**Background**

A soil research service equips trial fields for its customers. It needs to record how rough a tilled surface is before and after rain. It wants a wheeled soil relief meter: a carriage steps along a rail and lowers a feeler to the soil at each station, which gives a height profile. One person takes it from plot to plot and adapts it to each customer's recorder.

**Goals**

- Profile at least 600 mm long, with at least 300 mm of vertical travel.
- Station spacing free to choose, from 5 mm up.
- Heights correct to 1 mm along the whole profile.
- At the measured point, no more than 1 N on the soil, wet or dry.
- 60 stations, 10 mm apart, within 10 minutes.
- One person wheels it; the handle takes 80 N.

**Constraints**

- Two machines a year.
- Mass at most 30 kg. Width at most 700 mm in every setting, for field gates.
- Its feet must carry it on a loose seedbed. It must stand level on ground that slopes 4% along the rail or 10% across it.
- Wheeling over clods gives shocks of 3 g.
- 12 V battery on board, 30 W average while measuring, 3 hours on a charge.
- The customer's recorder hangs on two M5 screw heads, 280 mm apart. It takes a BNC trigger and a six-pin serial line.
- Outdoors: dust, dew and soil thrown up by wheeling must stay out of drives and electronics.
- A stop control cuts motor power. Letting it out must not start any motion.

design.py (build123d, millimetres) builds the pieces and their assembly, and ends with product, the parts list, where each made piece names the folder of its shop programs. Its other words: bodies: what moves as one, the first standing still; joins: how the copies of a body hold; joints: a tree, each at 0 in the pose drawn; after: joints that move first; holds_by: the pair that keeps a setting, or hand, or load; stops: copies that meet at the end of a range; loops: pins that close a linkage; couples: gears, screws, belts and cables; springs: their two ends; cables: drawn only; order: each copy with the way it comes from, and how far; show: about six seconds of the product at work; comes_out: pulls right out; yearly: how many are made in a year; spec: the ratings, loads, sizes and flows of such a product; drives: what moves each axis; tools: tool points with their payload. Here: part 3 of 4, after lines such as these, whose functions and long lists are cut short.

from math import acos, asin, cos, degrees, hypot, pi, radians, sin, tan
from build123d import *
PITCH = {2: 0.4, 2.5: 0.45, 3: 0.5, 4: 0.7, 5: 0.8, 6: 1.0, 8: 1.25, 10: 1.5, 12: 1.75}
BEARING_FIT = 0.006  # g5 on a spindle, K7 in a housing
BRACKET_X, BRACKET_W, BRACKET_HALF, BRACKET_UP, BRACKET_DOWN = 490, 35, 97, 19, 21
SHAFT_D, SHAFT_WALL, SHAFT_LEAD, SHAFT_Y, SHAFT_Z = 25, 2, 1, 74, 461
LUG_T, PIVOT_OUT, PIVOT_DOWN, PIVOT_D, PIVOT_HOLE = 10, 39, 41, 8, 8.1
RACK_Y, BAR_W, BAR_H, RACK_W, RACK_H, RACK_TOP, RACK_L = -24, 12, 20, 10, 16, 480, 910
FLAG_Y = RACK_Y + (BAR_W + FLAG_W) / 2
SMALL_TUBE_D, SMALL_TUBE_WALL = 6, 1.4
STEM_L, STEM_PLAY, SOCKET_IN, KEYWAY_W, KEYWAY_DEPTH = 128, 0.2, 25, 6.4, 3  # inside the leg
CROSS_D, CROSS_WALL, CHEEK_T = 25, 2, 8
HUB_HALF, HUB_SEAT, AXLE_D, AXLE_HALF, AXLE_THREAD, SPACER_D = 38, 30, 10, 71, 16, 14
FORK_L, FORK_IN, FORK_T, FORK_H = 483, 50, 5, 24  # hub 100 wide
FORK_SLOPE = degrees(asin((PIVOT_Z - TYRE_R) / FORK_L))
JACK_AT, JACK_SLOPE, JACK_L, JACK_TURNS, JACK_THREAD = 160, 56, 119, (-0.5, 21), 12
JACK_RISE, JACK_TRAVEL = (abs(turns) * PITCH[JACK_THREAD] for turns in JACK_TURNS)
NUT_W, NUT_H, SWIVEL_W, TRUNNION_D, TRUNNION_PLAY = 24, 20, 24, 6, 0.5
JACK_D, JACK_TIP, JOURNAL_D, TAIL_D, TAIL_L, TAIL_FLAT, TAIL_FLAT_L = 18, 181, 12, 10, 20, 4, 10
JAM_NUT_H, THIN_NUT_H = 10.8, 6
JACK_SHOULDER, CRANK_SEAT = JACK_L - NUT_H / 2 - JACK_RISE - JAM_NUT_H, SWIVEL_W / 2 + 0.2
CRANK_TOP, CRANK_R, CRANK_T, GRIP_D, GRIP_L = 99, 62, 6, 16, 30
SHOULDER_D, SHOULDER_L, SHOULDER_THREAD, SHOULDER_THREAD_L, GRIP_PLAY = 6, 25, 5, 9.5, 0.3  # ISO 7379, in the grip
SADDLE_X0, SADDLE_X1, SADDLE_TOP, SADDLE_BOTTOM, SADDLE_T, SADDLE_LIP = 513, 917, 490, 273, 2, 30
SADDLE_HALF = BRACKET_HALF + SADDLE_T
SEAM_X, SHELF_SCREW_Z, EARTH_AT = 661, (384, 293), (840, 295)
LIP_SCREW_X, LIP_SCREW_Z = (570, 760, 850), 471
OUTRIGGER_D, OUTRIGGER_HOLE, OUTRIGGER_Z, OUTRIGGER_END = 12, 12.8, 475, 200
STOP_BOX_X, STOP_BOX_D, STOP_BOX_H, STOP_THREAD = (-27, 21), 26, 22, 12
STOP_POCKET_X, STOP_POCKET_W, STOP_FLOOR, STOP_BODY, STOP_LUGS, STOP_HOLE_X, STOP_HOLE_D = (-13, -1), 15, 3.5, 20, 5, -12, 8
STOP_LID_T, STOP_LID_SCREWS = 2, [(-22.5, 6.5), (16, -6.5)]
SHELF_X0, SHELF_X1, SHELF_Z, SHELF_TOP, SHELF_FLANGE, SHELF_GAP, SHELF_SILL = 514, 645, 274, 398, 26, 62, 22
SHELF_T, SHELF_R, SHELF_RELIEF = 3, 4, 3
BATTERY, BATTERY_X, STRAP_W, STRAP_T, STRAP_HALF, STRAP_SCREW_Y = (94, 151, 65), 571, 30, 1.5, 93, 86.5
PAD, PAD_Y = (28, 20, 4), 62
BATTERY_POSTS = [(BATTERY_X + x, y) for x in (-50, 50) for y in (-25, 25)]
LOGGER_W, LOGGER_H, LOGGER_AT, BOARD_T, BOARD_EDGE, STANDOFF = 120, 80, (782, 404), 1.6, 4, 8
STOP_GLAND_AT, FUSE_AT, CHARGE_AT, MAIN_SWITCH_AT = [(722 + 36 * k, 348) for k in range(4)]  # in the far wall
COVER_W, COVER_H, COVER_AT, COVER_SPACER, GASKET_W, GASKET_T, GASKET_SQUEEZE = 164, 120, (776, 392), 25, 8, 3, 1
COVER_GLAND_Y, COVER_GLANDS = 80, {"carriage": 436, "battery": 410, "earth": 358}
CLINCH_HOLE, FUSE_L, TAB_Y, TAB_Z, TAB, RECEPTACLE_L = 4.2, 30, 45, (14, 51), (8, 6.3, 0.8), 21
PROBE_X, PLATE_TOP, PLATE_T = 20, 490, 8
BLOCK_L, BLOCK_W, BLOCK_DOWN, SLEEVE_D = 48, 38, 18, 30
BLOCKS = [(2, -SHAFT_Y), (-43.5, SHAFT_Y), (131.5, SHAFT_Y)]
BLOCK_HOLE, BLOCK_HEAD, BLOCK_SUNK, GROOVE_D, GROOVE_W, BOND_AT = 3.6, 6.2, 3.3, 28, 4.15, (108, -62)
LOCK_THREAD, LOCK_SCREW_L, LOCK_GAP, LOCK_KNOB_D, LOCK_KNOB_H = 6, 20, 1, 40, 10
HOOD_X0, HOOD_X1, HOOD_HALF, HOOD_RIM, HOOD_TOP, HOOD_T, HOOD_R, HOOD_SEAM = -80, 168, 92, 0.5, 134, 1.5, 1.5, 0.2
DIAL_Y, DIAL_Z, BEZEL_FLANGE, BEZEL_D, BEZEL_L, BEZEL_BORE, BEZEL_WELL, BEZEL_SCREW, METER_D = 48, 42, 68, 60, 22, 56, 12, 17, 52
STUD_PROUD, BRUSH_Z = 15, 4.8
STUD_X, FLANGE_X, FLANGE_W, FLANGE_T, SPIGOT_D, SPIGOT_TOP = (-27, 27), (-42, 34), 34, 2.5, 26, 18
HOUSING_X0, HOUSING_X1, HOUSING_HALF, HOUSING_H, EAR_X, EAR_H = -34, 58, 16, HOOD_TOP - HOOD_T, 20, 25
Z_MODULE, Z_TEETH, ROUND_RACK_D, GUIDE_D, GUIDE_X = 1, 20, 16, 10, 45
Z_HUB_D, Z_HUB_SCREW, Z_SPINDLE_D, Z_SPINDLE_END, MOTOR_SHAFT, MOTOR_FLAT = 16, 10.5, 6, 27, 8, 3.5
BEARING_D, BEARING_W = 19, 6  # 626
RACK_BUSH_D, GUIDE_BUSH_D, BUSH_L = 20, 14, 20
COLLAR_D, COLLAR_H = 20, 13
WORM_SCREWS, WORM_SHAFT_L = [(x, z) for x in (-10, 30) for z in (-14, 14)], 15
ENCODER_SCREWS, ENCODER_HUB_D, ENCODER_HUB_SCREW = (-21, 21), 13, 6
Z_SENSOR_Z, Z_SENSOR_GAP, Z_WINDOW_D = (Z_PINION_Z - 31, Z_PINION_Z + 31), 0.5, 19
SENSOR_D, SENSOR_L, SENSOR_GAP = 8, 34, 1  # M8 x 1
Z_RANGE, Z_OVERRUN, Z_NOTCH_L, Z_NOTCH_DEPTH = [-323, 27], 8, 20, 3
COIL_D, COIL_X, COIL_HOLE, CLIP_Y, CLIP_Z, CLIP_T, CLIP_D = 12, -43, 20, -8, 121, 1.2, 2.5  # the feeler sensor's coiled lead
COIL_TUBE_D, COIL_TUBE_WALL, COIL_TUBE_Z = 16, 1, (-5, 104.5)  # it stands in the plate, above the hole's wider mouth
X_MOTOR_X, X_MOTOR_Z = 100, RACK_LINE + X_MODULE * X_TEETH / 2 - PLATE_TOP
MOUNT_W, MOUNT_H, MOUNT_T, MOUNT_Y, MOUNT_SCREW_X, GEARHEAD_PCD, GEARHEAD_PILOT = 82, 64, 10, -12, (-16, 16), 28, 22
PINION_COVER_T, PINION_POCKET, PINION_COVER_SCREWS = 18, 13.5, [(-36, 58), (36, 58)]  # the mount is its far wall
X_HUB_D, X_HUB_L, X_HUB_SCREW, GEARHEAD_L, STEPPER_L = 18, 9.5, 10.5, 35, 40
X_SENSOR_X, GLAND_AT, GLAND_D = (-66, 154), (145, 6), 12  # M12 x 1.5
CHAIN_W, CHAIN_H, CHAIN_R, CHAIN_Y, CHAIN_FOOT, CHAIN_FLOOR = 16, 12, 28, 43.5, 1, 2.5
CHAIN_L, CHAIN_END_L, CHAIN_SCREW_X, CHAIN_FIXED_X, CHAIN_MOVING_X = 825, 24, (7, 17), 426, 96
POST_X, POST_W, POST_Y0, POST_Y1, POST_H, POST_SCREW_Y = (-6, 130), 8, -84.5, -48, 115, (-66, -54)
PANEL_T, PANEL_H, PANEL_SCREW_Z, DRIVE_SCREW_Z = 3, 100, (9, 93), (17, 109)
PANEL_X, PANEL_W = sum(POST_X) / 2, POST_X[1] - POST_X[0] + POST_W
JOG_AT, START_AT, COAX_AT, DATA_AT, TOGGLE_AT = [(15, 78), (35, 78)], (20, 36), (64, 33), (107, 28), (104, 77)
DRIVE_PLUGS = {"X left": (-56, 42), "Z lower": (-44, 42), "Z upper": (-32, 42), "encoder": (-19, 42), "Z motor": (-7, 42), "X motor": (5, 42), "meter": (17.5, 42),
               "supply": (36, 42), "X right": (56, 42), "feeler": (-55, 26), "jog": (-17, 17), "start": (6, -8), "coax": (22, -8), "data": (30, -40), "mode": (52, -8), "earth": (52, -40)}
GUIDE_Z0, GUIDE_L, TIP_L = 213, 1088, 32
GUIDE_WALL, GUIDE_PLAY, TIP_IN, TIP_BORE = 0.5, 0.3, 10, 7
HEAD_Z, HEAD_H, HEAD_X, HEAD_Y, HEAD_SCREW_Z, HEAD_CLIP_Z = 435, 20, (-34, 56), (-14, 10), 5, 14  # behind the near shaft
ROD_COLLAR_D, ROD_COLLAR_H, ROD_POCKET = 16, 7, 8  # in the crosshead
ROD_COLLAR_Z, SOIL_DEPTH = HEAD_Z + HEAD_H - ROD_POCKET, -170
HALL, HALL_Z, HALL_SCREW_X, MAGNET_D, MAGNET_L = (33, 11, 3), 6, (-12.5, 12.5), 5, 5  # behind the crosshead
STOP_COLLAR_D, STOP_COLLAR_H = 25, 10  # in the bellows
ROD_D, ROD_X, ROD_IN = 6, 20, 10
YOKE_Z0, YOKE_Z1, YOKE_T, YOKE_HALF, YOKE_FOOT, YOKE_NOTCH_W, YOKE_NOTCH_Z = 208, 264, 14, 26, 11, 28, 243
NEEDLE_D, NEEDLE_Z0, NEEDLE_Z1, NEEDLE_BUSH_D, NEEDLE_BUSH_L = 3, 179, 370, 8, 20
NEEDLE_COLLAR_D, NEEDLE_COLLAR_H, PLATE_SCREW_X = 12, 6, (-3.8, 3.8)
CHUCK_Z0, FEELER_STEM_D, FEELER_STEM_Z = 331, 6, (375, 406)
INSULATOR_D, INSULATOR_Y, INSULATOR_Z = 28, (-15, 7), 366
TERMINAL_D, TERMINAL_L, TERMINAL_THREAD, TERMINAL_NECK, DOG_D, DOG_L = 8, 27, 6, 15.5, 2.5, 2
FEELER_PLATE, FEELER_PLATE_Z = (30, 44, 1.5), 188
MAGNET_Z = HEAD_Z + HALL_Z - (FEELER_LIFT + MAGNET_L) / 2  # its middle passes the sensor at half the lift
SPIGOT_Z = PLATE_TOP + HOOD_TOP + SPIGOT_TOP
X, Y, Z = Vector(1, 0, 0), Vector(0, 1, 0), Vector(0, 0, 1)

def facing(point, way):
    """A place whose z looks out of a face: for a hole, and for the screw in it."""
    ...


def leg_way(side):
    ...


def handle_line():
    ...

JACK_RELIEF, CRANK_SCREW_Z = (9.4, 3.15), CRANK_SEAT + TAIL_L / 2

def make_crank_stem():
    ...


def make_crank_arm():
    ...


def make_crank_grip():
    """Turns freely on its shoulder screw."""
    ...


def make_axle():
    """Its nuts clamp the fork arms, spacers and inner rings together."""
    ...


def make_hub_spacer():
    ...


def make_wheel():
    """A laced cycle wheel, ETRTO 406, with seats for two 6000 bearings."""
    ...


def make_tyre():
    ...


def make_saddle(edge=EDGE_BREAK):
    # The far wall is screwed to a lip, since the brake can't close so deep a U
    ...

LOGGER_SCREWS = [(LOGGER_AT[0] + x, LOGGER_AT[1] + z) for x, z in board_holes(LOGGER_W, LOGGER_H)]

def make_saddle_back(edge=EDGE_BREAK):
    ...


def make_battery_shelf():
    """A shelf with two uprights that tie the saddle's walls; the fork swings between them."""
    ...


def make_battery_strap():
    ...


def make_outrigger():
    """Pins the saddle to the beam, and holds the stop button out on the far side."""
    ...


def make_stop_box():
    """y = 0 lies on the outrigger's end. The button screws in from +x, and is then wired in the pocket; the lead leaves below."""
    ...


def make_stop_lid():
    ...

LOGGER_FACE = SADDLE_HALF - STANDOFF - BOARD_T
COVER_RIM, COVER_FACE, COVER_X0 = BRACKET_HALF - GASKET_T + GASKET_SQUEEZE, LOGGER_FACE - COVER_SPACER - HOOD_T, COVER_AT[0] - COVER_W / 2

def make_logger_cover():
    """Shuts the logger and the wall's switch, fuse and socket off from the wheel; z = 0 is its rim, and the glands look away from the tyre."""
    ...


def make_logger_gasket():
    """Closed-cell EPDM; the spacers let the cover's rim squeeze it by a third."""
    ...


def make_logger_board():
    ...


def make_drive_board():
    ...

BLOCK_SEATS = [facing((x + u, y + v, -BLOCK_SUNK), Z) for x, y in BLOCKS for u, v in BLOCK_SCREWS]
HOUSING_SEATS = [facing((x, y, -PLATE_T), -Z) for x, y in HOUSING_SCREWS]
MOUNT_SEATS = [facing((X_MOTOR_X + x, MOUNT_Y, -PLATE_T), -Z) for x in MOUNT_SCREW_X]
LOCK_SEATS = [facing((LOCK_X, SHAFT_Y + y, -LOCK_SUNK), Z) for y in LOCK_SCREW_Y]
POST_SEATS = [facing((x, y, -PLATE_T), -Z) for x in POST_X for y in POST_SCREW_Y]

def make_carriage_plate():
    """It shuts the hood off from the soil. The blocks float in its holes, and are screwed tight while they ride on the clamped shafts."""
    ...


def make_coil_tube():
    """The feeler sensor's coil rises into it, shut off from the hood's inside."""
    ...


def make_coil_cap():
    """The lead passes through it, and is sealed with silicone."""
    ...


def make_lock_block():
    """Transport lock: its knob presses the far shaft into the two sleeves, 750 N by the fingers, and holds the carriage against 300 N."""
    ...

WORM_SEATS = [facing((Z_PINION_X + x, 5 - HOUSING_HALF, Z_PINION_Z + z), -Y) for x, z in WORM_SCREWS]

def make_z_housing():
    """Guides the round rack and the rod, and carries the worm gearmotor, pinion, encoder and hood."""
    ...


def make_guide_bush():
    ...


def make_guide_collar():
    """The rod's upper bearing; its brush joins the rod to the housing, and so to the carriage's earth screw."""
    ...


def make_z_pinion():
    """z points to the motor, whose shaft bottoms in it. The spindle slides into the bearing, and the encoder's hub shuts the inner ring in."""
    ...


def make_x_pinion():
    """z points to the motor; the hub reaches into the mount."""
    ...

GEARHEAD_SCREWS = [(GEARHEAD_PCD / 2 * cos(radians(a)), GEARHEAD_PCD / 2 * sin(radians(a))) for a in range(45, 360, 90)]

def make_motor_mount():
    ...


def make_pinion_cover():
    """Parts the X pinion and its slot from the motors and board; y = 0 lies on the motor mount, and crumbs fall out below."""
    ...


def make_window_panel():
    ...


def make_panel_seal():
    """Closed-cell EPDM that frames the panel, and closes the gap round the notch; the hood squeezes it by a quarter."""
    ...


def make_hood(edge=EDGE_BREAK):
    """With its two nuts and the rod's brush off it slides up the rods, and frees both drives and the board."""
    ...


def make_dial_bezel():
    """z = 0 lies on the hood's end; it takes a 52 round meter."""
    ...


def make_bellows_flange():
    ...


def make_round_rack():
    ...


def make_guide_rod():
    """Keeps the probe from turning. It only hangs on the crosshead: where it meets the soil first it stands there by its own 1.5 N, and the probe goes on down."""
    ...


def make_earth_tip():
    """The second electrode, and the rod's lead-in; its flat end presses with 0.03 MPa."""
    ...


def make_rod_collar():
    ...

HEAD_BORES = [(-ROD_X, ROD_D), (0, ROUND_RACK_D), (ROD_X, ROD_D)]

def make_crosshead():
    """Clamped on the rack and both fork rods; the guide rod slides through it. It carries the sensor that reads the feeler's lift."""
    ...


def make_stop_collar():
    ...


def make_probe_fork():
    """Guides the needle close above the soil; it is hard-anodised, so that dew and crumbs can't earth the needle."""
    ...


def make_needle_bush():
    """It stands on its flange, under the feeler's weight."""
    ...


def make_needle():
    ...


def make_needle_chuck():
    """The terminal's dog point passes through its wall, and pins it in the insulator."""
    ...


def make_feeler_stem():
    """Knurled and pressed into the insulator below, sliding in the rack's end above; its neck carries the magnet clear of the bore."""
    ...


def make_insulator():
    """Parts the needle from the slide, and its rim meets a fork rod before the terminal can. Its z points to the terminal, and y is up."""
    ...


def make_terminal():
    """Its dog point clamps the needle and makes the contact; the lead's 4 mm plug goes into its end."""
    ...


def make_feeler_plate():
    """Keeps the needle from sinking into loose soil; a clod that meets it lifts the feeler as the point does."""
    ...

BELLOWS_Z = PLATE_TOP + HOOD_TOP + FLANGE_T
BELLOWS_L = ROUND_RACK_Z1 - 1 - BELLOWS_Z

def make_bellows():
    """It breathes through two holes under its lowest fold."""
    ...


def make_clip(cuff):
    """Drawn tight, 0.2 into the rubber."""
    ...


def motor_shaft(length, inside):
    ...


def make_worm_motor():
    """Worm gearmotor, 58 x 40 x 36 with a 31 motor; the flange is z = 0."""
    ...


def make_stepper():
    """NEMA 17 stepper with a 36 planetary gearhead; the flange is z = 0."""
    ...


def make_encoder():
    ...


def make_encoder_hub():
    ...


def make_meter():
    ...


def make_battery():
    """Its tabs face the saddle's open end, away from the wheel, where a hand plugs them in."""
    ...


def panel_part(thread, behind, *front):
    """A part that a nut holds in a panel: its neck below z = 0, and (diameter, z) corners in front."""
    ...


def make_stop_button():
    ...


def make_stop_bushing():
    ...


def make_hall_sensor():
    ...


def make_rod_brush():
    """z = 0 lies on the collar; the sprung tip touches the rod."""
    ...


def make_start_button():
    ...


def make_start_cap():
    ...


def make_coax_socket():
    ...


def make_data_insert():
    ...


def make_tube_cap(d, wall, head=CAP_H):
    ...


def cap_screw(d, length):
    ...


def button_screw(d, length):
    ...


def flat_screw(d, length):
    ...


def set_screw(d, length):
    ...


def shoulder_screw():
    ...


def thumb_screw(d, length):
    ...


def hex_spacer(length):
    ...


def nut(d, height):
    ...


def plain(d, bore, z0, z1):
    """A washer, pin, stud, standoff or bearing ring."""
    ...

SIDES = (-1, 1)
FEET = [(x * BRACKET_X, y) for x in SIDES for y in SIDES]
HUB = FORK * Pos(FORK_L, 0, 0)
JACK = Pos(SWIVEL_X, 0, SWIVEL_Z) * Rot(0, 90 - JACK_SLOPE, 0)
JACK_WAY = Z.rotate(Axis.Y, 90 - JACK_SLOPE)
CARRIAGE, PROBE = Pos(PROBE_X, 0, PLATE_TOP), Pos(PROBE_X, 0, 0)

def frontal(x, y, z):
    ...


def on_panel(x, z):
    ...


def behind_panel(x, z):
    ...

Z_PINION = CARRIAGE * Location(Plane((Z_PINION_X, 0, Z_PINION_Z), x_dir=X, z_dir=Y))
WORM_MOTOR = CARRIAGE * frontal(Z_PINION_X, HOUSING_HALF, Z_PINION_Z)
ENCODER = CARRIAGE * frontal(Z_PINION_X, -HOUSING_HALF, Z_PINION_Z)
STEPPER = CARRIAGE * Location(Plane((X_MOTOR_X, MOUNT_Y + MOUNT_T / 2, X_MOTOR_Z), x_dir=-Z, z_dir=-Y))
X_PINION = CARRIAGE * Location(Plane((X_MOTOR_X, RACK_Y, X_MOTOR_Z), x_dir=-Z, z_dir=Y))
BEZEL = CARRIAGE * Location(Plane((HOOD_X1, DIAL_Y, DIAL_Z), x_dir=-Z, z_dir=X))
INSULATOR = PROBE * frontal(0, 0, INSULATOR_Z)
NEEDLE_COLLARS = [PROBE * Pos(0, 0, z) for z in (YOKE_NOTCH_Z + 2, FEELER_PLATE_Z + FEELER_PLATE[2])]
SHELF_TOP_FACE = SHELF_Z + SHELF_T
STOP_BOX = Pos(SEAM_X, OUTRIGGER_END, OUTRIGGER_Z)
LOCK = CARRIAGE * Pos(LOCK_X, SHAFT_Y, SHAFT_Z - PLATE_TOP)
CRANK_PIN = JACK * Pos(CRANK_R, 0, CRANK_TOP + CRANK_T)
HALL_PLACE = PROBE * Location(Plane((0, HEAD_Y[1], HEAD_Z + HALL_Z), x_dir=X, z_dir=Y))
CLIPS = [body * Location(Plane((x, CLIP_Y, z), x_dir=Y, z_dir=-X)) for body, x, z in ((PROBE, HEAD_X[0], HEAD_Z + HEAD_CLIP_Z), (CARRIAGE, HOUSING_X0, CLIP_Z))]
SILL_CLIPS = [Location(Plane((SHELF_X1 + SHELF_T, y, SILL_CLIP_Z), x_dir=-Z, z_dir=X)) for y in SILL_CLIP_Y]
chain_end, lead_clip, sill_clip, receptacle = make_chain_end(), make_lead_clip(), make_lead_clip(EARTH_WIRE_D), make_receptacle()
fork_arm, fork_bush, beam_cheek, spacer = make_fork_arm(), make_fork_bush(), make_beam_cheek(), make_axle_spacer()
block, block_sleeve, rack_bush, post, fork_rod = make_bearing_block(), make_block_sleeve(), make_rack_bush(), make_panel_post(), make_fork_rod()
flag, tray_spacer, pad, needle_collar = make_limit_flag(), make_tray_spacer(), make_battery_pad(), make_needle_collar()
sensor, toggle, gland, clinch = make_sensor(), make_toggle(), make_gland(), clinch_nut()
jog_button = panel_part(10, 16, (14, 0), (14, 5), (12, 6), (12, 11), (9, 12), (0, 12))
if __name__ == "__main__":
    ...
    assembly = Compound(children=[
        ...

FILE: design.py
        *[JACK * facing((0, 0, -JACK_L - NUT_H / 2 - JACK_TRAVEL - k * THIN_NUT_H), -Z) * nut(12, THIN_NUT_H) for k in (0, 1)],  # Jack stop nut
        JACK * make_crank_stem(),  # Crank stem-1
        JACK * facing((-TAIL_FLAT - 5, 0, CRANK_SCREW_Z), -X) * set_screw(5, 5),  # Crank screw-1
        JACK * Pos(0, 0, CRANK_TOP) * make_crank_arm(),  # Crank arm-1
        CRANK_PIN * make_crank_grip(),  # Crank grip-1
        CRANK_PIN * shoulder_screw(),  # Grip screw-1
        HUB * frontal(0, 0, 0) * make_wheel(),  # Wheel-1
        HUB * frontal(0, 0, 0) * make_tyre(),  # Tyre-1
        HUB * frontal(0, 0, 0) * make_axle(),  # Axle-1
        HUB * frontal(0, HUB_SEAT, 0) * make_hub_spacer(),  # Hub spacer-1
        *[HUB * facing((0, s * HUB_SEAT, 0), s * Y) * plain(15.1, 10, 0, 8) for s in SIDES],  # Hub inner ring
        *[HUB * facing((0, s * HUB_SEAT, 0), s * Y) * plain(26, 15.3, 0, 8) for s in SIDES],  # Hub outer ring
        *[HUB * facing((0, s * HUB_HALF, 0), s * Y) * spacer for s in SIDES],  # Axle spacer
        *[HUB * facing((0, s * (FORK_IN + FORK_T), 0), s * Y) * plain(20, 10.5, 0, 2) for s in SIDES],  # Axle washer
        *[HUB * facing((0, s * (FORK_IN + FORK_T + 2), 0), s * Y) * nut(10, 11.4) for s in SIDES],  # Axle nut
        Pos() * make_saddle(),  # Saddle-1
        Pos() * make_saddle_back(),  # Saddle back-1
        *[facing((x, BRACKET_HALF - SADDLE_T, LIP_SCREW_Z), -Y) * clinch for x in LIP_SCREW_X],  # Lip nut
        *[facing((x, SADDLE_HALF, LIP_SCREW_Z), Y) * button_screw(3, 8) for x in LIP_SCREW_X],  # Lip screw
        Pos() * make_battery_shelf(),  # Battery shelf-1
        *[facing((SEAM_X, s * (BRACKET_HALF - SHELF_T), z), -s * Y) * clinch for s in SIDES for z in SHELF_SCREW_Z],  # Shelf nut
        *[facing((SEAM_X, s * SADDLE_HALF, z), s * Y) * button_screw(3, 8) for s in SIDES for z in SHELF_SCREW_Z],  # Shelf screw
        *[place * facing((0, 0, -SHELF_T), -Z) * clinch for place in SILL_CLIPS],  # Sill nut
        *[place * sill_clip for place in SILL_CLIPS],  # Sill clip
        *[place * Pos(0, 0, CLIP_T) * button_screw(3, 8) for place in SILL_CLIPS],  # Sill screw
        *[Pos(x, y, SHELF_Z) * plain(CLINCH_HOLE, 3, 0, STANDOFF) for x, y in BATTERY_POSTS],  # Battery post
        Pos(BATTERY_X, 0, SHELF_TOP_FACE) * make_battery(),  # Battery-1
        *[Pos(BATTERY_X - BATTERY[0] / 2, TAB_Y, SHELF_TOP_FACE + z) * receptacle for z in TAB_Z],  # Battery receptacle
        Pos(BATTERY_X, 0, SHELF_TOP_FACE) * make_battery_strap(),  # Battery strap-1
        *[Pos(BATTERY_X, s * PAD_Y, SHELF_TOP_FACE + BATTERY[2]) * pad for s in SIDES],  # Battery pad
        *[Pos(BATTERY_X, s * STRAP_SCREW_Y, SHELF_TOP_FACE + STRAP_T) * clinch for s in SIDES],  # Strap nut
        *[facing((BATTERY_X, s * STRAP_SCREW_Y, SHELF_Z), -Z) * button_screw(3, 8) for s in SIDES],  # Strap screw
        *[frontal(x, SADDLE_HALF, z) * plain(CLINCH_HOLE, 3, 0, STANDOFF) for x, z in LOGGER_SCREWS],  # Standoff
        frontal(LOGGER_AT[0], SADDLE_HALF - STANDOFF, LOGGER_AT[1]) * make_logger_board(),  # Logger board-1
        *[frontal(x, LOGGER_FACE, z) * hex_spacer(COVER_SPACER) for x, z in LOGGER_SCREWS],  # Logger spacer
        frontal(COVER_AT[0], BRACKET_HALF, COVER_AT[1]) * make_logger_gasket(),  # Logger gasket-1
        frontal(COVER_AT[0], COVER_RIM, COVER_AT[1]) * make_logger_cover(),  # Logger cover-1
        *[frontal(x, COVER_FACE, z) * cap_screw(3, 8) for x, z in LOGGER_SCREWS],  # Logger screw
        *[facing((COVER_X0, COVER_GLAND_Y, z), -X) * gland for z in COVER_GLANDS.values()],  # Cover gland
        *[facing((COVER_X0 + HOOD_T, COVER_GLAND_Y, z), X) * nut(12, 6) for z in COVER_GLANDS.values()],  # Cover nut
        facing((MAIN_SWITCH_AT[0], BRACKET_HALF + PANEL_T, MAIN_SWITCH_AT[1]), Y) * toggle,  # Main switch-1
        facing((MAIN_SWITCH_AT[0], SADDLE_HALF, MAIN_SWITCH_AT[1]), Y) * nut(6, 3),  # Main switch nut-1
        facing((CHARGE_AT[0], SADDLE_HALF, CHARGE_AT[1]), Y) * panel_part(8, 13, (10, 0), (10, 2), (5.6, 2), (5.6, -7), (0, -7)),  # Charging socket-1
        frontal(CHARGE_AT[0], BRACKET_HALF, CHARGE_AT[1]) * nut(8, 4),  # Charging nut-1
        facing((STOP_GLAND_AT[0], SADDLE_HALF, STOP_GLAND_AT[1]), Y) * gland,  # Stop gland-1
        frontal(STOP_GLAND_AT[0], BRACKET_HALF, STOP_GLAND_AT[1]) * nut(12, 6),  # Gland nut-1
        facing((FUSE_AT[0], SADDLE_HALF, FUSE_AT[1]), Y) * panel_part(12, FUSE_L, (15, 0), (15, 3), (13, 3), (13, 9), (0, 9)),  # Fuse holder-1
        frontal(FUSE_AT[0], BRACKET_HALF, FUSE_AT[1]) * nut(12, 6),  # Fuse nut-1
        frontal(EARTH_AT[0], -SADDLE_HALF, EARTH_AT[1]) * button_screw(3, 8),  # Earth screw-1
        facing((EARTH_AT[0], -BRACKET_HALF, EARTH_AT[1]), Y) * nut(3, 2.4),  # Earth nut-1
        facing((SEAM_X, -BRACKET_HALF, OUTRIGGER_Z), Y) * make_outrigger(),  # Outrigger-1
        frontal(SEAM_X, -SADDLE_HALF, OUTRIGGER_Z) * button_screw(4, 12),  # Outrigger screw-1
        STOP_BOX * make_stop_box(),  # Stop box-1
        STOP_BOX * facing((0, STOP_FLOOR, 0), Y) * button_screw(4, 12),  # Stop box screw-1
        STOP_BOX * facing((STOP_BOX_X[1], STOP_BOX_D / 2, 0), X) * make_stop_button(),  # Stop button-1
        STOP_BOX * facing((STOP_HOLE_X, STOP_BOX_D / 2, -STOP_BOX_H / 2), -Z) * make_stop_bushing(),  # Stop bushing-1
        STOP_BOX * Pos(0, STOP_BOX_D, 0) * make_stop_lid(),  # Stop lid-1
        *[STOP_BOX * facing((x, STOP_BOX_D + STOP_LID_T, z), Y) * button_screw(3, 8) for x, z in STOP_LID_SCREWS],  # Stop lid screw
        CARRIAGE * make_carriage_plate(),  # Carriage plate-1
        CARRIAGE * Pos(COIL_X, 0, COIL_TUBE_Z[0]) * make_coil_tube(),  # Coil tube-1
        CARRIAGE * Pos(COIL_X, 0, COIL_TUBE_Z[1]) * make_coil_cap(),  # Coil cap-1
        *[CARRIAGE * Pos(x, y, SHAFT_Z - PLATE_TOP) * block for x, y in BLOCKS],  # Bearing block
        *[CARRIAGE * facing((x - BLOCK_L / 2, y, SHAFT_Z - PLATE_TOP), X) * block_sleeve for x, y in BLOCKS],  # Block sleeve
        *[CARRIAGE * Pos(x, y, SHAFT_Z - PLATE_TOP + GROOVE_D / 2 + 6) * set_screw(4, 6) for x, y in BLOCKS],  # Sleeve screw
        *[CARRIAGE * seat * cap_screw(3, 12) for seat in BLOCK_SEATS],  # Block screw
        LOCK * make_lock_block(),  # Lock block-1
        *[CARRIAGE * seat * cap_screw(4, 12) for seat in LOCK_SEATS],  # Lock block screw
        LOCK * facing((0, SHAFT_D / 2 + LOCK_GAP + LOCK_SCREW_L, 0), Y) * thumb_screw(LOCK_THREAD, LOCK_SCREW_L),  # Lock screw-1
        CARRIAGE * Pos(*BOND_AT, 0) * button_screw(3, 6),  # Carriage earth screw-1
        CARRIAGE * make_z_housing(),  # Z housing-1
        *[CARRIAGE * seat * flat_screw(5, 20) for seat in HOUSING_SEATS],  # Housing screw
        *[CARRIAGE * Pos(0, 0, z) * rack_bush for z in (0, HOUSING_H - BUSH_L)],  # Rack bush
        CARRIAGE * Pos(GUIDE_X, 0, 0) * make_guide_bush(),  # Guide bush-1
        CARRIAGE * Pos(GUIDE_X, 0, HOUSING_H) * make_guide_collar(),  # Guide collar-1
        CARRIAGE * facing((GUIDE_X + COLLAR_D / 2, 0, HOUSING_H + BRUSH_Z), X) * make_rod_brush(),  # Rod brush-1
        WORM_MOTOR * make_worm_motor(),  # Z motor-1
        WORM_MOTOR * motor_shaft(WORM_SHAFT_L, 19),  # Z motor shaft-1
        *[CARRIAGE * seat * cap_screw(4, 35) for seat in WORM_SEATS],  # Z motor screw

        Z_PINION * make_z_pinion(),  # Z pinion-1
        Z_PINION * facing((-MOTOR_FLAT - 4, 0, Z_HUB_SCREW), -X) * set_screw(4, 4),  # Z pinion screw-1
        Z_PINION * Pos(0, 0, -HOUSING_HALF) * plain(10.2, Z_SPINDLE_D, 0, BEARING_W),  # Pinion inner ring-1
        Z_PINION * Pos(0, 0, -HOUSING_HALF) * plain(BEARING_D, 10.4, 0, BEARING_W),  # Pinion outer ring-1
        ENCODER * make_encoder(),  # Encoder-1
        ENCODER * make_encoder_hub(),  # Encoder hub-1
        ENCODER * facing(((BEARING_FIT - Z_SPINDLE_D) / 2 - 3, 0, ENCODER_HUB_SCREW), -X) * set_screw(3, 3),  # Encoder hub screw-1
        *[ENCODER * Pos(0, y, 3) * cap_screw(3, 8) for y in ENCODER_SCREWS],  # Encoder screw
        *[CARRIAGE * facing((0, ROUND_RACK_D / 2 + Z_SENSOR_GAP, z), Y) * sensor for z in Z_SENSOR_Z],  # Z limit switch
        *[CARRIAGE * facing((0, HOUSING_HALF, z), Y) * nut(8, 4) for z in Z_SENSOR_Z],  # Z switch nut
        CARRIAGE * Pos(X_MOTOR_X, MOUNT_Y, 0) * make_motor_mount(),  # Motor mount-1
        *[CARRIAGE * seat * flat_screw(4, 16) for seat in MOUNT_SEATS],  # Mount screw
        STEPPER * make_stepper(),  # X motor-1
        STEPPER * motor_shaft(20, 19),  # X motor shaft-1
        *[STEPPER * Pos(x, y, MOUNT_T - 3.5) * cap_screw(3, 12) for x, y in GEARHEAD_SCREWS],  # X motor screw
        X_PINION * make_x_pinion(),  # X pinion-1
        X_PINION * facing((-MOTOR_FLAT - 5, 0, X_HUB_SCREW), -X) * set_screw(4, 5),  # X pinion screw-1
        CARRIAGE * Pos(X_MOTOR_X, MOUNT_Y - MOUNT_T / 2, 0) * make_pinion_cover(),  # Pinion cover-1
        *[CARRIAGE * facing((X_MOTOR_X + x, MOUNT_Y - MOUNT_T / 2 - PINION_COVER_T, z), -Y) * cap_screw(3, 25) for x, z in PINION_COVER_SCREWS],  # Pinion cover screw
        *[CARRIAGE * Pos(x, FLAG_Y, RACK_TOP + SENSOR_GAP - PLATE_TOP) * sensor for x in X_SENSOR_X],  # X limit switch
        *[CARRIAGE * Pos(x, FLAG_Y, 0) * nut(8, 4) for x in X_SENSOR_X],  # X switch nut
        CARRIAGE * Pos(*GLAND_AT, 0) * gland,  # Carriage gland-1
        *[CARRIAGE * Pos(x, 0, 0) * post for x in POST_X],  # Panel post
        *[CARRIAGE * seat * flat_screw(4, 16) for seat in POST_SEATS],  # Post screw
        CARRIAGE * frontal(PANEL_X, POST_Y1 + BOARD_T, sum(DRIVE_SCREW_Z) / 2) * make_drive_board(),  # Drive board-1
        *[CARRIAGE * facing((x, POST_Y1 + BOARD_T, z), Y) * cap_screw(3, 8) for x in POST_X for z in DRIVE_SCREW_Z],  # Drive screw
        CARRIAGE * Pos(0, POST_Y0, 0) * make_window_panel(),  # Window panel-1
        CARRIAGE * Pos(0, POST_Y0 - PANEL_T, 0) * make_panel_seal(),  # Panel seal-1
        *[on_panel(x, z) * button_screw(3, 8) for x in POST_X for z in PANEL_SCREW_Z],  # Panel screw
        *[on_panel(*at) * jog_button for at in JOG_AT],  # Jog button
        on_panel(*START_AT) * make_start_button(),  # Start button-1
        on_panel(*START_AT) * Pos(0, 0, 3) * make_start_cap(),  # Start cap-1
        on_panel(*COAX_AT) * make_coax_socket(),  # Coax socket-1
        on_panel(*DATA_AT) * panel_part(16, 18, (22, 0), (22, 3), (18, 3), (18, 14), (14, 14), (14, 5), (0, 5)),  # Data socket-1
        on_panel(*DATA_AT) * Pos(0, 0, 5) * make_data_insert(),  # Data insert-1
        on_panel(*TOGGLE_AT) * toggle,  # Mode switch-1
        on_panel(*TOGGLE_AT) * nut(6, 3),  # Mode switch nut-1
        *[behind_panel(*at) * nut(10, 5) for at in (*JOG_AT, COAX_AT)],  # Small panel nut
        *[behind_panel(*at) * nut(16, 8) for at in (START_AT, DATA_AT)],  # Large panel nut
        CARRIAGE * make_hood(),  # Hood-1
        BEZEL * make_dial_bezel(),  # Dial bezel-1
        BEZEL * Pos(0, 0, -BEZEL_WELL) * Rot(0, 0, 180) * make_meter(),  # Battery meter-1
        BEZEL * facing((METER_D / 2 + 4, 0, -BEZEL_SCREW), X) * set_screw(3, 4),  # Meter screw-1
        CARRIAGE * Pos(0, 0, HOOD_TOP) * make_bellows_flange(),  # Bellows flange-1
        *[CARRIAGE * Pos(x, 0, HOOD_TOP + FLANGE_T + STUD_PROUD) * plain(5, 0, -30, 0) for x in STUD_X],  # Hood stud
        *[CARRIAGE * Pos(x, 0, HOOD_TOP + FLANGE_T) * nut(5, 4.7) for x in STUD_X],  # Hood nut
        PROBE * Pos(0, 0, BELLOWS_Z) * make_bellows(),  # Bellows-1
        PROBE * Pos(0, 0, BELLOWS_Z + 8) * make_clip(SPIGOT_D + 4),  # Lower clip-1
        PROBE * Pos(0, 0, BELLOWS_Z + BELLOWS_L - 8) * make_clip(ROUND_RACK_D + 4),  # Upper clip-1
        PROBE * make_round_rack(),  # Round rack-1
        PROBE * Pos(0, 0, SPIGOT_Z - Z_RANGE[0]) * make_stop_collar(),  # Stop collar-1
        PROBE * facing((ROUND_RACK_D / 2 + 4, 0, SPIGOT_Z - Z_RANGE[0] + STOP_COLLAR_H / 2), X) * set_screw(4, 4),  # Collar screw-1
        PROBE * Pos(GUIDE_X, 0, GUIDE_Z0) * make_guide_rod(),  # Guide rod-1
        PROBE * Pos(GUIDE_X, 0, GUIDE_Z0) * make_earth_tip(),  # Earth tip-1
        PROBE * Pos(GUIDE_X, 0, GUIDE_Z0 + GUIDE_L) * make_tube_cap(GUIDE_D, GUIDE_WALL, 2),  # Rod cap-1
        PROBE * Pos(GUIDE_X, 0, ROD_COLLAR_Z) * make_rod_collar(),  # Rod collar-1
        PROBE * facing((GUIDE_X + GUIDE_D / 2 + 3, 0, ROD_COLLAR_Z + ROD_COLLAR_H / 2), X) * set_screw(3, 3),  # Rod collar screw-1
        PROBE * Pos(0, 0, HEAD_Z) * make_crosshead(),  # Crosshead-1
        *[PROBE * frontal(x, -d / 2 - 6, HEAD_Z + HEAD_SCREW_Z) * set_screw(4, 6) for x, d in HEAD_BORES],  # Crosshead screw
        HALL_PLACE * make_hall_sensor(),  # Feeler sensor-1
        *[HALL_PLACE * Pos(x, 0, HALL[2]) * button_screw(3, 8) for x in HALL_SCREW_X],  # Sensor screw
        *[place * lead_clip for place in CLIPS],  # Lead clip
        *[place * Pos(0, 0, CLIP_T) * button_screw(3, 6) for place in CLIPS],  # Clip screw
        *[PROBE * Pos(s * ROD_X, 0, YOKE_Z1 - ROD_IN) * fork_rod for s in SIDES],  # Fork rod
        PROBE * make_probe_fork(),  # Probe fork-1
        PROBE * Pos(0, 0, YOKE_NOTCH_Z) * make_needle_bush(),  # Needle bush-1
        PROBE * Pos(0, 0, NEEDLE_Z0) * make_needle(),  # Needle-1
        *[place * needle_collar for place in NEEDLE_COLLARS],  # Needle collar
        *[place * facing((0, NEEDLE_D / 2 + 4, NEEDLE_COLLAR_H / 2), Y) * set_screw(3, 4) for place in NEEDLE_COLLARS],  # Needle screw
        PROBE * Pos(0, 0, CHUCK_Z0) * make_needle_chuck(),  # Needle chuck-1
        PROBE * Pos(0, 0, FEELER_STEM_Z[0]) * make_feeler_stem(),  # Feeler stem-1
        PROBE * Pos(0, 0, MAGNET_Z) * plain(MAGNET_D, 0, 0, MAGNET_L),  # Feeler magnet-1
        INSULATOR * make_insulator(),  # Insulator-1
        INSULATOR * Pos(0, 0, NEEDLE_D / 2) * make_terminal(),  # Terminal-1
        PROBE * Pos(0, 0, FEELER_PLATE_Z) * make_feeler_plate(),  # Feeler plate-1
        *[PROBE * facing((x, 0, FEELER_PLATE_Z), -Z) * cap_screw(2, 6) for x in PLATE_SCREW_X],  # Plate screw
    ])


# Parts list

ALU, SHEET, STEEL, STAINLESS, BRASS, ACETAL = "aluminium 6061-T6", "aluminium 5052-H32", "structural steel S355", "stainless steel 304", "brass C360", "acetal (POM)"
CREAM, BLACK, BRIGHT = "#e9e4d6 paint", "#1b1b1e paint", "stainless steel"
MADE = {  # count, material, finish
    "Rail shaft": (2, STAINLESS, "chrome"), "End bracket": (2, ALU, "aluminium"), "Lug": (4, ALU, "aluminium"), "Buffer": (2, "rubber EPDM", "black rubber"),
    "Rack bar": (1, ALU, "aluminium"), "X rack": (1, "steel C45", "zinc steel"), "Limit flag": (2, STEEL, "zinc steel"),
    "Cable tray": (1, SHEET, "aluminium"), "Tray spacer": (2, ALU, "aluminium"),
    "Foot disc": (4, SHEET, "aluminium"), "Foot socket": (4, ALU, "aluminium"), "Leg tube": (4, ALU, "aluminium"), "Leg pin": (4, ALU, "aluminium"),
    "Handle cheek": (2, STEEL, "chrome"), "Cross tube": (1, STEEL, "chrome"), "Handle tube": (1, STEEL, "chrome"),
    "Beam plate": (1, STEEL, CREAM), "Beam cheek": (2, STEEL, CREAM), "Fork arm": (2, STEEL, CREAM), "Fork tube": (1, STEEL, CREAM), "Hoop": (1, STEEL, CREAM),
    "Fork bush": (2, ACETAL, "white plastic"), "Fork pin": (1, STAINLESS, BRIGHT), "Jack nut": (1, BRASS, "brass"), "Jack swivel": (1, BRASS, "brass"),
    "Jack screw": (1, "stainless steel 303", BRIGHT), "Crank stem": (1, STEEL, BLACK), "Crank arm": (1, STEEL, BLACK), "Crank grip": (1, ALU, BLACK),
    "Axle": (1, "stainless steel 303", BRIGHT), "Axle spacer": (2, ALU, "aluminium"), "Hub spacer": (1, ALU, "aluminium"),
    "Saddle": (1, SHEET, "aluminium"), "Saddle back": (1, SHEET, "aluminium"), "Battery shelf": (1, SHEET, "aluminium"), "Battery strap": (1, SHEET, "aluminium"),
    "Logger board": (1, "FR4", "green plastic"), "Outrigger": (1, ALU, "aluminium"), "Stop box": (1, ACETAL, "#24262e plastic"),
    "Carriage plate": (1, ALU, "aluminium"), "Bearing block": (3, ALU, "aluminium"), "Block sleeve": (3, ACETAL, "black plastic"),
    "Z housing": (1, ALU, "aluminium"), "Rack bush": (2, ACETAL, "white plastic"), "Guide bush": (1, ACETAL, "white plastic"), "Guide collar": (1, BRASS, "brass"),
    "Z pinion": (1, BRASS, "brass"), "X pinion": (1, "aluminium 7075-T6", "aluminium"), "Motor mount": (1, ALU, "aluminium"),
    "Panel post": (2, ALU, "aluminium"), "Window panel": (1, "acrylic", "clear"), "Drive board": (1, "FR4", "#c9b88a plastic"),
    "Hood": (1, SHEET, CREAM), "Dial bezel": (1, ALU, CREAM), "Bellows flange": (1, ALU, "aluminium"),
    "Round rack": (1, "stainless steel 303", BRIGHT), "Stop collar": (1, ALU, "aluminium"), "Guide rod": (1, STAINLESS, "chrome"), "Earth tip": (1, "stainless steel 303", BRIGHT),
    "Crosshead": (1, ALU, "aluminium"), "Fork rod": (2, "stainless steel 303", BRIGHT), "Probe fork": (1, ALU, "aluminium"), "Needle bush": (1, ACETAL, "white plastic"),
    "Needle": (1, "stainless spring steel 301", BRIGHT), "Needle collar": (2, ALU, "aluminium"), "Needle chuck": (1, ALU, "aluminium"), "Feeler stem": (1, ALU, "aluminium"),
    "Insulator": (1, ACETAL, "white plastic"), "Terminal": (1, ALU, "aluminium"), "Feeler plate": (1, SHEET, "white paint"),
    "Foot stem": (4, ALU, "aluminium"), "Grip tube": (1, STEEL, "chrome"), "Lock block": (1, ALU, "aluminium"), "Rod collar": (1, ALU, "aluminium"),
    "Stop lid": (1, ACETAL, "#24262e plastic"), "Logger cover": (1, SHEET, "aluminium"), "Logger gasket": (1, "foam", "black rubber"), "Panel seal": (1, "foam", "#8c8c90 rubber"),
    "Pinion cover": (1, ACETAL, "black plastic"), "Coil tube": (1, ALU, "aluminium"), "Coil cap": (1, ACETAL, "black plastic"),
}
STANDARD = {  # count, name; screws, nuts and pins are A2 stainless; all screws and studs but those turned by hand get thread-locker
    "Clamp screw": (8, "ISO4762 M4x45"), "Rack screw": (7, "ISO4762 M4x25"), "Bar screw": (4, "ISO4762 M4x40"), "Tray screw": (2, "ISO4762 M3x40"), "Flag screw": (2, "ISO4762 M4x20"),
    "Chain screw": (4, "ISO7380 M3x8"), "Chain nut": (2, "ISO4032 M3"), "Leg screw": (4, "ISO4026 M8x8"), "Handle stud": (2, "ROD M8x30"), "Wing nut": (2, "DIN315 M8"),
    "Beam screw": (4, "ISO4762 M6x16"), "Pin nut": (2, "ISO7040 M8"), "Nut dowel": (2, "ISO2338 6x16"), "Swivel dowel": (2, "ISO2338 6x20"),
    "Jack jam nut": (1, "ISO4032 M12"), "Jack stop nut": (2, "ISO4035 M12"), "Crank screw": (1, "ISO4026 M5x5"), "Lock block screw": (2, "ISO4762 M4x12"),
    "Hub inner ring": (2, "BEARING 6000"), "Hub outer ring": (2, "BEARING 6000"), "Axle washer": (2, "ISO7089 M10"), "Axle nut": (2, "ISO7040 M10"),
    "Lip nut": (3, "CLINCH M3"), "Lip screw": (3, "ISO7380 M3x8"), "Shelf nut": (4, "CLINCH M3"), "Shelf screw": (4, "ISO7380 M3x8"),
    "Strap nut": (2, "CLINCH M3"), "Strap screw": (2, "ISO7380 M3x8"), "Standoff": (4, "STANDOFF M3x8"), "Logger screw": (4, "ISO4762 M3x8"),
    "Main switch nut": (1, "ISO4035 M6x0.75"), "Charging socket": (1, "JACK 5.5x2.1"), "Charging nut": (1, "ISO4035 M8x1"), "Stop gland": (1, "GLAND M12"),
    "Gland nut": (1, "ISO4035 M12x1.5"), "Earth screw": (1, "ISO7380 M3x8"), "Earth nut": (1, "ISO4032 M3"),
    "Outrigger screw": (1, "ISO7380 M4x12"), "Stop box screw": (1, "ISO7380 M4x12"), "Block screw": (12, "ISO4762 M3x12"), "Housing screw": (4, "ISO10642 M5x20"),
    "Z motor screw": (4, "ISO4762 M4x35"), "Z pinion screw": (1, "ISO4026 M4x4"), "Pinion inner ring": (1, "BEARING 626"), "Pinion outer ring": (1, "BEARING 626"),
    "Encoder screw": (2, "ISO4762 M3x8"), "Z switch nut": (2, "ISO4035 M8x1"), "Mount screw": (2, "ISO10642 M4x16"), "X motor screw": (4, "ISO4762 M3x12"),
    "X pinion screw": (1, "ISO4026 M4x5"), "X switch nut": (2, "ISO4035 M8x1"), "Carriage gland": (1, "GLAND M12"), "Post screw": (4, "ISO10642 M4x16"),
    "Drive screw": (4, "ISO4762 M3x8"), "Panel screw": (4, "ISO7380 M3x8"), "Mode switch nut": (1, "ISO4035 M6x0.75"), "Small panel nut": (3, "ISO4035 M10x0.75"),
    "Large panel nut": (2, "ISO4035 M16x1"), "Meter screw": (1, "ISO4026 M3x4"), "Hood stud": (2, "ROD M5x30"), "Hood nut": (2, "ISO4032 M5"),
    "Collar screw": (1, "ISO4026 M4x4"), "Crosshead screw": (3, "ISO4026 M4x6"), "Needle screw": (2, "ISO4026 M3x4"), "Sleeve screw": (3, "ISO4026 M4x6"),
    "Encoder hub screw": (1, "ISO4026 M3x3"), "Carriage earth screw": (1, "ISO7380 M3x6"), "Battery post": (4, "STANDOFF M3x8"), "Fuse nut": (1, "ISO4035 M12x1"),
    "Cover gland": (3, "GLAND M12"), "Cover nut": (3, "ISO4035 M12x1.5"), "Stop lid screw": (2, "ISO7380 M3x8"), "Rod collar screw": (1, "ISO4026 M3x3"),
    "Sensor screw": (2, "ISO7380 M3x8"), "Clip screw": (2, "ISO7380 M3x6"), "Feeler magnet": (1, "MAGNET 5x5"), "Plate screw": (2, "ISO4762 M2x6"),
    "Sill nut": (2, "CLINCH M3"), "Sill screw": (2, "ISO7380 M3x8"), "Pinion cover screw": (2, "ISO4762 M3x25"),
}
NOT_STEEL = {**{name: {"material": "PA6", "finish": "grey plastic"} for name in ("Stop gland", "Gland nut", "Carriage gland", "Cover gland", "Cover nut")},
             **{name: {"material": "brass", "finish": "brass"} for name in ("Hood stud", "Hood nut")}}


def neck(d, pitch, z0, z1):
    return [{"male": True, "d": d, "pitch": pitch, "from": [0, 0, z0], "to": [0, 0, z1]}]


def inner(d, start, end):
    return [{"male": False, "d": d, "pitch": PITCH[d], "from": list(start), "to": list(end)}]


def flange_threads(d, places, depth):
    return [thread for x, y in places for thread in inner(d, (x, y, 0), (x, y, -depth))]


WORM = "DC gear motor 12 V 20 W, 3000 rpm, with self-locking 30:1 worm"
GEARED_STEPPER = "stepper motor NEMA 17, 200 steps, 0.4 N m, 1.2 A, with 14:1 planetary gearhead, 3 N m"
OPTICAL = "optical encoder 5 V, 500 lines, 6 mm hub"
SENSOR = "inductive limit switch M8 x 1, flush, 2 mm, 10-30 V, IP67, normally "
CYCLE_WHEEL = "cycle wheel 20 inch (ETRTO 406), 36 spokes, with solid foam tyre"
START, DATA, TOGGLE = "square push button 16 mm, 24 V 1 A", "round data socket 16 mm, 6 pins", "toggle switch 24 V 6 A, M6 neck"
UNITS = {  # count, name, material, finish, grams, threads
    "Tube cap": (2, "tube plug 25 x 1.5", "LDPE", "black plastic", 4, []),
    "Rod cap": (1, "tube plug 10 x 0.5", "LDPE", "grey plastic", 0.7, []),
    "Foot screw": (4, "wing screw M6 x 16, DIN 316", STAINLESS, BRIGHT, 9, neck(6, PITCH[6], 0, -16)),
    "Grip screw": (1, "shoulder screw 6 x 25, M5, ISO 7379", STAINLESS, "blackened steel", 9, neck(SHOULDER_THREAD, PITCH[SHOULDER_THREAD], 0, -SHOULDER_THREAD_L)),
    "Lock screw": (1, "knurled knob 40 mm with stainless stud M6 x 20 and brass tip", "PA6", "black plastic", 20, neck(LOCK_THREAD, PITCH[LOCK_THREAD], 0, 1.5 - LOCK_SCREW_L)),
    "Chain end": (2, f"energy chain 10 x 10 inside, R {CHAIN_R}, {CHAIN_L} long, with end pieces", "PA6", "black plastic", 3, []),
    "Logger spacer": (4, "hexagon spacer M3 x 25, male and female", ALU, "aluminium", 2, neck(3, PITCH[3], 0, -6) + inner(3, (0, 0, COVER_SPACER), (0, 0, COVER_SPACER - 8))),
    "Battery receptacle": (2, "insulated flat receptacle 6.3 x 0.8, 15 A", "PA6", "blue plastic", 1, []),
    "Stop bushing": (1, "strain relief bushing for a 4 mm cable", "PA6", "black plastic", 0.5, []),
    "Feeler sensor": (1, "linear Hall sensor 5 V, 100 mV/mT, potted, with a four-core coiled lead 100 to 480 long, one core for the needle", "PA6", "black plastic", 2, []),
    "Lead clip": (2, "P-clip for a 2.5 mm cable", "PA6", "black plastic", 0.3, []),
    "Sill clip": (2, "P-clip for a 3 mm cable", "PA6", "black plastic", 0.3, []),
    "Rod brush": (1, "sprung contact pin M3, 0.3 N, 2 A", "brass", "brass", 1, neck(3, PITCH[3], 0, -4)),
    "Shaft cap": (4, "tube plug 25 x 2", "LDPE", "black plastic", 4, []),
    "Wheel": (1, CYCLE_WHEEL, ALU, "aluminium", 800, []),
    "Tyre": (1, CYCLE_WHEEL, "rubber", "#38363a rubber", 850, []),
    "Battery": (1, "lithium iron phosphate battery 12.8 V 10 Ah, 151 x 65 x 94, with 6.3 tabs", "ABS", "dark grey plastic", 1300, []),
    "Battery pad": (2, "self-adhesive foam pad 28 x 20 x 6", "foam", "black rubber", 0.5, []),
    "Fuse holder": (1, "panel fuse holder 5 x 20, with a 5 A slow fuse", "PA6", "black plastic", 8, neck(12, 1, 0, -12)),
    "Main switch": (1, TOGGLE, "brass", "chrome", 6, neck(6, 0.75, -PANEL_T, 5)),
    "Mode switch": (1, TOGGLE, "brass", "chrome", 6, neck(6, 0.75, -PANEL_T, 5)),
    "Stop button": (1, "latching stop button 12 mm, normally closed, 24 V 5 A", "PA6", "#c89a6c plastic", 10, neck(STOP_THREAD, 1, 0, -12)),
    "Z motor": (1, WORM, "zinc", "zinc steel", 350, flange_threads(4, WORM_SCREWS, 10)),
    "Z motor shaft": (1, WORM, "steel C45", "steel", 12, []),
    "X motor": (1, GEARED_STEPPER, "steel", "blackened steel", 520, flange_threads(3, GEARHEAD_SCREWS, 7)),
    "X motor shaft": (1, GEARED_STEPPER, "steel C45", "steel", 19, []),
    "Encoder": (1, OPTICAL, "PC", "black plastic", 18, []),
    "Encoder hub": (1, OPTICAL, ALU, "aluminium", 3, inner(3, (-ENCODER_HUB_D / 2, 0, ENCODER_HUB_SCREW), (-Z_SPINDLE_D / 2, 0, ENCODER_HUB_SCREW))),
    "Z limit switch": (2, SENSOR + "open", STAINLESS, BRIGHT, 12, neck(SENSOR_D, 1, 0, SENSOR_L)),
    "X limit switch": (2, SENSOR + "closed", STAINLESS, BRIGHT, 12, neck(SENSOR_D, 1, 0, SENSOR_L)),
    "Jog button": (2, "push button 10 mm, 24 V 1 A", "PA6", "black plastic", 5, neck(10, 0.75, 0, -12)),
    "Start button": (1, START, "PA6", "white plastic", 8, neck(16, 1, 0, -14)),
    "Start cap": (1, START, "PC", "#15201c plastic", 1, []),
    "Coax socket": (1, "BNC panel socket with square flange", "brass", "#d5dde8 plastic", 14, neck(10, 0.75, 0, -12)),
    "Data socket": (1, DATA, ALU, "aluminium", 14, neck(16, 1, 0, -14)),
    "Data insert": (1, DATA, "PA6", "#e08a3c plastic", 2, []),
    "Battery meter": (1, "round panel voltmeter 52 mm, 8 to 16 V", "ABS", "#5878a8 plastic", 60, []),
    "Bellows": (1, "vented rubber bellows 52 x 34, 42 folds, 150 to 620 long", "rubber CR", "black rubber", 150, []),
    "Lower clip": (1, "band clip 30 mm", STAINLESS, "blackened steel", 3, []),
    "Upper clip": (1, "band clip 20 mm", STAINLESS, "blackened steel", 2, []),
}
PLANNED = {  # threads between two made pieces
    "Jack screw": neck(JACK_THREAD, PITCH[JACK_THREAD], -JACK_TIP, -JACK_SHOULDER),
    "Jack nut": inner(JACK_THREAD, (0, 0, NUT_H / 2), (0, 0, -NUT_H / 2)),
    "Handle cheek": inner(PIVOT_D, (0, -CHEEK_T / 2, 0), (0, CHEEK_T / 2, 0)),
    "Terminal": neck(TERMINAL_THREAD, PITCH[TERMINAL_THREAD], DOG_L, TERMINAL_NECK - 1.5),
    "Insulator": inner(TERMINAL_THREAD, (0, 0, -INSULATOR_Y[0]), (0, 0, SMALL_TUBE_D / 2)),
}
PIECES = {
    **{name: {"folder": name.lower().replace(" ", "_"), "material": material, "finish": finish, **({"threads": PLANNED[name]} if name in PLANNED else {})}
       for name, (_, material, finish) in MADE.items()},
    **{name: {"bought": bought, "finish": BRIGHT, **NOT_STEEL.get(name, {})} for name, (_, bought) in STANDARD.items()},
    **{name: {"bought": bought, "material": material, "finish": finish, "grams": grams, **({"threads": threads} if threads else {})}
       for name, (_, bought, material, finish, grams, threads) in UNITS.items()},
}


def every(*names):
    """All copies of these pieces; a name with its number, or a group, stands for itself."""
    counts = {**MADE, **STANDARD, **UNITS}
    return [copy for name in names for copy in ([f"{name}-{k + 1}" for k in range(counts[name][0])] if name in counts else [name])]


def pairs(a, b, how):
    """Joins the copies of two pieces one to one, or many to one."""
    first, second = every(a), every(b)
    return [[copy, second[k * len(second) // len(first)], how] for k, copy in enumerate(first)]


def put(way, travel, *names):
    return {"put": every(*names), "from": list(way), "travel": travel}


def both_ways(way, travel, *names):
    """Copy 1 of each piece from the minus side, copy 2 from the plus side."""
    return [put(s * way, travel, f"{name}-{k}") for name in names for k, s in enumerate(SIDES, 1)]


def group(name, first, steps, way, travel):
    """Built aside on its first piece, then put in as one."""
    return [{"group": name, "steps": [{"put": every(*first.split(" + "))}, *steps]}, put(way, travel, "@" + name)]


def leg(k, side):
    way = leg_way(side)
    foot = group(f"foot {k}", f"Foot disc-{k}", [put(Z, 10, f"Foot stem-{k}")], -way, STEM_L)
    return [*group(f"leg {k}", f"Leg tube-{k}", [put(way, 45, f"Leg pin-{k}"), put(-way, 30, f"Foot socket-{k}"), *foot, put(-side * X, 20, f"Foot screw-{k}")], -way, 100),
            put(-FEET[k - 1][0] / BRACKET_X * X, 12, f"Leg screw-{k}")]


HANDLE_WAY, GRIP_WAY, FORK_UP = handle_line() % 0, handle_line() % 1, Z.rotate(Axis.Y, FORK_SLOPE)
CRANK_SCREW_WAY = (-X).rotate(Axis.Y, 90 - JACK_SLOPE)
ORDER = [
    {"put": ["End bracket-1"]},
    put(X, 40, "Rail shaft"), put(X, 990, "Buffer-1"),
    *[step for k in (1, 2, 3) for step in group(f"block {k}", f"Bearing block-{k}", [put(X, 50, f"Block sleeve-{k}"), put(Z, 10, f"Sleeve screw-{k}")], X, 560)],
    put(X, 50, "Buffer-2"), put(X, 40, "End bracket-2"), put(-Z, 30, "Lug"), put(Z, 50, "Clamp screw"),
    put(-X, 18, "Shaft cap-1", "Shaft cap-3"), put(X, 18, "Shaft cap-2", "Shaft cap-4"),
    # The bare plate goes on the blocks while they ride on the clamped shafts; their screws are tightened as it is run from end to end
    *group("plate", "Carriage plate", [put(Z, 20, "Panel post"), put(-Z, 20, "Post screw"), put(-Z, 10, "Chain end-2", "Lock block"), put(-Z, 15, "Chain screw-3", "Chain screw-4"),
                                       put(Z, 20, "Lock block screw"), put(Z, 10, "Coil tube"), put(Z, 8, "Coil cap")], Z, 50),
    put(Z, 20, "Block screw", "Carriage earth screw"), put(Y, 22, "Lock screw"),
    *group("tray", "Cable tray", [put(Z, 15, "Tray spacer", "Chain end-1"), put(Z, 20, "Chain screw-1", "Chain screw-2"), put(-Z, 8, "Chain nut")], -Z, 20), put(-Z, 45, "Tray screw"),
    *[step for k, (_, side) in enumerate(FEET, 1) for step in leg(k, side)],
    put(Y, 20, "Drive board"), put(Y, 12, "Drive screw"),
    *group("panel", "Window panel", [put(-Y, 10, "Panel seal"), put(-Y, 22, "Jog button", "Coax socket"), put(-Y, 22, "Start button", "Start cap"), put(-Y, 22, "Data socket", "Data insert"),
                                     put(Y, 22, "Small panel nut", "Large panel nut"), put(Y, 22, "Mode switch"), put(-Y, 18, "Mode switch nut")], -Y, 30),
    put(-Y, 15, "Panel screw"),
    *group("X drive", "Motor mount", [put(Y, 40, "X motor", "X motor shaft"), put(-Y, 15, "X motor screw"), put(-Y, 25, "X pinion"), put(Z, 42, "X pinion screw"),
                                   put(-Y, 20, "Pinion cover"), put(-Y, 30, "Pinion cover screw")], Z, 30),
    put(-Z, 20, "Mount screw"),
    *group("Z drive", "Z housing", [
        *both_ways(Z, 35, "Rack bush"), put(-Z, 25, "Guide bush"), put(Z, 25, "Guide collar"), put(Z, 15, "Hood stud"), put(Z, 250, "Round rack"),
        put(Y, 12, "Z limit switch"), put(Y, 30, "Z switch nut"), put(-Y, 10, "Pinion inner ring", "Pinion outer ring"), put(Y, 50, "Z pinion"),
        put(Y, 30, "Z motor", "Z motor shaft"), put(-Y, 40, "Z motor screw"), put(-X, 16, "Z pinion screw"),
        put(-Y, 15, "Encoder", "Encoder hub"), put(-Y, 12, "Encoder screw"), put(-X, 16, "Encoder hub screw"),
        put(-X, 10, "Lead clip-2"), put(-X, 10, "Clip screw-2")], Z, 220),
    put(-Z, 25, "Housing screw"),
    put(Z, 15, "X limit switch", "Carriage gland"), put(Z, 30, "X switch nut"),
    *group("crosshead", "Crosshead", [put(Y, 10, "Feeler sensor"), put(Y, 12, "Sensor screw"), put(-X, 10, "Lead clip-1"), put(-X, 10, "Clip screw-1"), put(Z, 12, "Rod collar")], -Z, 70),
    *group("guide rod", "Guide rod", [put(-Z, 15, "Earth tip"), put(Z, 15, "Rod cap")], Z, 470), put(X, 10, "Rod collar screw"),
    *group("feeler", "Insulator", [put(Z, 12, "Feeler stem"), put(Z, 10, "Feeler magnet"), put(-Z, 20, "Needle chuck"), put(-Z, 45, "Needle"), put(-Y, 18, "Terminal"),
                                   put(-Z, 75, "Needle collar-1"), put(Y, 8, "Needle screw-1")], -Z, 60),
    *group("probe fork", "Probe fork", [put(Z, 35, "Needle bush", "Fork rod")], -Z, 280), put(-Y, 15, "Crosshead screw"),
    *group("feeler plate", "Feeler plate", [put(Z, 5, "Needle collar-2"), put(-Z, 10, "Plate screw")], -Z, 20), put(Y, 8, "Needle screw-2"),
    *group("rack", "Rack bar", [put(Z, 10, "X rack"), put(-Z, 32, "Rack screw"), put(Y, 10, "Limit flag"), put(Y, 25, "Flag screw")], -Z, 60),
    put(-X, 45, "Bar screw-1", "Bar screw-2"), put(X, 45, "Bar screw-3", "Bar screw-4"),
    *group("hood", "Hood", [put(X, 25, "Dial bezel"), put(X, 42, "Battery meter"), put(-Z, 20, "Meter screw")], Z, 820),
    put(Z, 590, "Bellows flange"), put(Z, 20, "Hood nut"), put(X, 10, "Rod brush"), put(Z, 270, "Stop collar"), put(X, 8, "Collar screw"),
    *group("bellows", "Bellows", [put(-Z, 18, "Lower clip"), put(Z, 12, "Upper clip")], Z, 580),
    *group("handle", "Cross tube", [*both_ways(Y, 10, "Handle cheek"), put(HANDLE_WAY, 20, "Handle tube"), put(GRIP_WAY, 20, "Grip tube"), *both_ways(Y, 15, "Tube cap")], -X, 70),
    *both_ways(Y, 25, "Handle stud", "Wing nut"),
    *group("beam", "Beam plate", [put(X, 10, "Beam cheek")], X, 20), put(X, 20, "Beam screw"),
    *group("fork", "Fork tube", [*both_ways(Y, 40, "Fork arm"), put(FORK_UP, 10, "Hoop"), *both_ways(Y, 20, "Fork bush"), put(FORK_UP, 30, "Jack nut"), *both_ways(Y, 20, "Nut dowel")], -Z, 50),
    *group("jack", "Jack screw", [put(-JACK_WAY, 90, "Jack jam nut")], JACK_WAY, 200), *[put(-JACK_WAY, 20, copy) for copy in every("Jack stop nut")],
    put(JACK_WAY, 60, "Jack swivel"), *both_ways(Y, 15, "Swivel dowel"),
    *group("wheel", "Wheel + Tyre", [put(Y, 75, "Hub spacer"), *[put(s * Y, 15, f"Hub inner ring-{k}", f"Hub outer ring-{k}") for k, s in enumerate(SIDES, 1)]], -FORK_UP, 300),
    put(-FORK_UP, 260, "Axle spacer"), put(Y, 130, "Axle"),
    *both_ways(Y, 15, "Axle washer", "Axle nut"),
    *group("saddle", "Saddle", [put(-Y, 5, "Lip nut"),
                                put(-Y, 10, "Earth screw"), put(Y, 8, "Earth nut")], Z, 230),
    *group("back", "Saddle back", [put(Y, 10, "Standoff"), put(-Y, 10, "Logger board"), put(-Y, 10, "Logger spacer"), put(-Y, 22, "Main switch"), put(Y, 18, "Main switch nut"),
                                   put(Y, 32, "Charging socket", "Stop gland", "Fuse holder"), put(-Y, 30, "Charging nut", "Gland nut", "Fuse nut"), put(-Y, 10, "Logger gasket"),
                                   *group("cover", "Logger cover", [put(-X, 12, "Cover gland"), put(X, 12, "Cover nut")], -Y, 35), put(-Y, 10, "Logger screw")], Y, 45),
    put(Y, 10, "Lip screw"), put(-Y, 225, "Fork pin"), *both_ways(Y, 15, "Pin nut"),
    *group("outrigger", "Outrigger", [*group("stop", "Stop box", [put(-Z, 10, "Stop bushing")], Y, 10), put(Y, 40, "Stop box screw"), put(X, 30, "Stop button"),
                                      put(Y, 5, "Stop lid"), put(Y, 12, "Stop lid screw")], Y, 200), put(-Y, 15, "Outrigger screw"),
    *group("shelf", "Battery shelf", [put(Y, 5, "Shelf nut-1", "Shelf nut-2"), put(-Y, 5, "Shelf nut-3", "Shelf nut-4"), put(-Z, 10, "Battery post"),
                                      put(-X, 5, "Sill nut"), put(X, 10, "Sill clip"), put(X, 10, "Sill screw"), put(Z, 20, "Battery"),
                                      *group("strap", "Battery strap", [put(Z, 5, "Strap nut"), put(-Z, 10, "Battery pad")], Z, 75), put(-Z, 10, "Strap screw")], -Z, 130),
    put(-Y, 10, "Shelf screw-1", "Shelf screw-2"), put(Y, 10, "Shelf screw-3", "Shelf screw-4"), put(-X, 12, "Battery receptacle"),
    *group("crank", "Crank stem", [put(JACK_WAY, 10, "Crank arm"), put(JACK_WAY, 10, "Crank grip"), put(JACK_WAY, 45, "Grip screw")], JACK_WAY, 30),
    put(CRANK_SCREW_WAY, 8, "Crank screw"),
]


# Cables


def cable(d, finish, *runs):
    """Runs are (body, points); the cable heads from each point's neighbour to the next."""
    stations = [(body, Vector(p)) for body, points in runs for p in points]
    ways = [(b[1] - a[1]).normalized() for a, b in zip(stations, stations[1:])]
    ways = [ways[0], *[(a + b).normalized() for a, b in zip(ways, ways[1:])], ways[-1]]
    return {"d": d, "finish": finish, "through": [[body, list(p), list(way)] for (body, p), way in zip(stations, ways)]}


def carried(*points):
    return "carriage", [CARRIAGE.position + Vector(p) for p in points]


def drive_plug(name, out=0):
    u, v = DRIVE_PLUGS[name]
    return PANEL_X + u, POST_Y1 - out, sum(DRIVE_SCREW_Z) / 2 + v
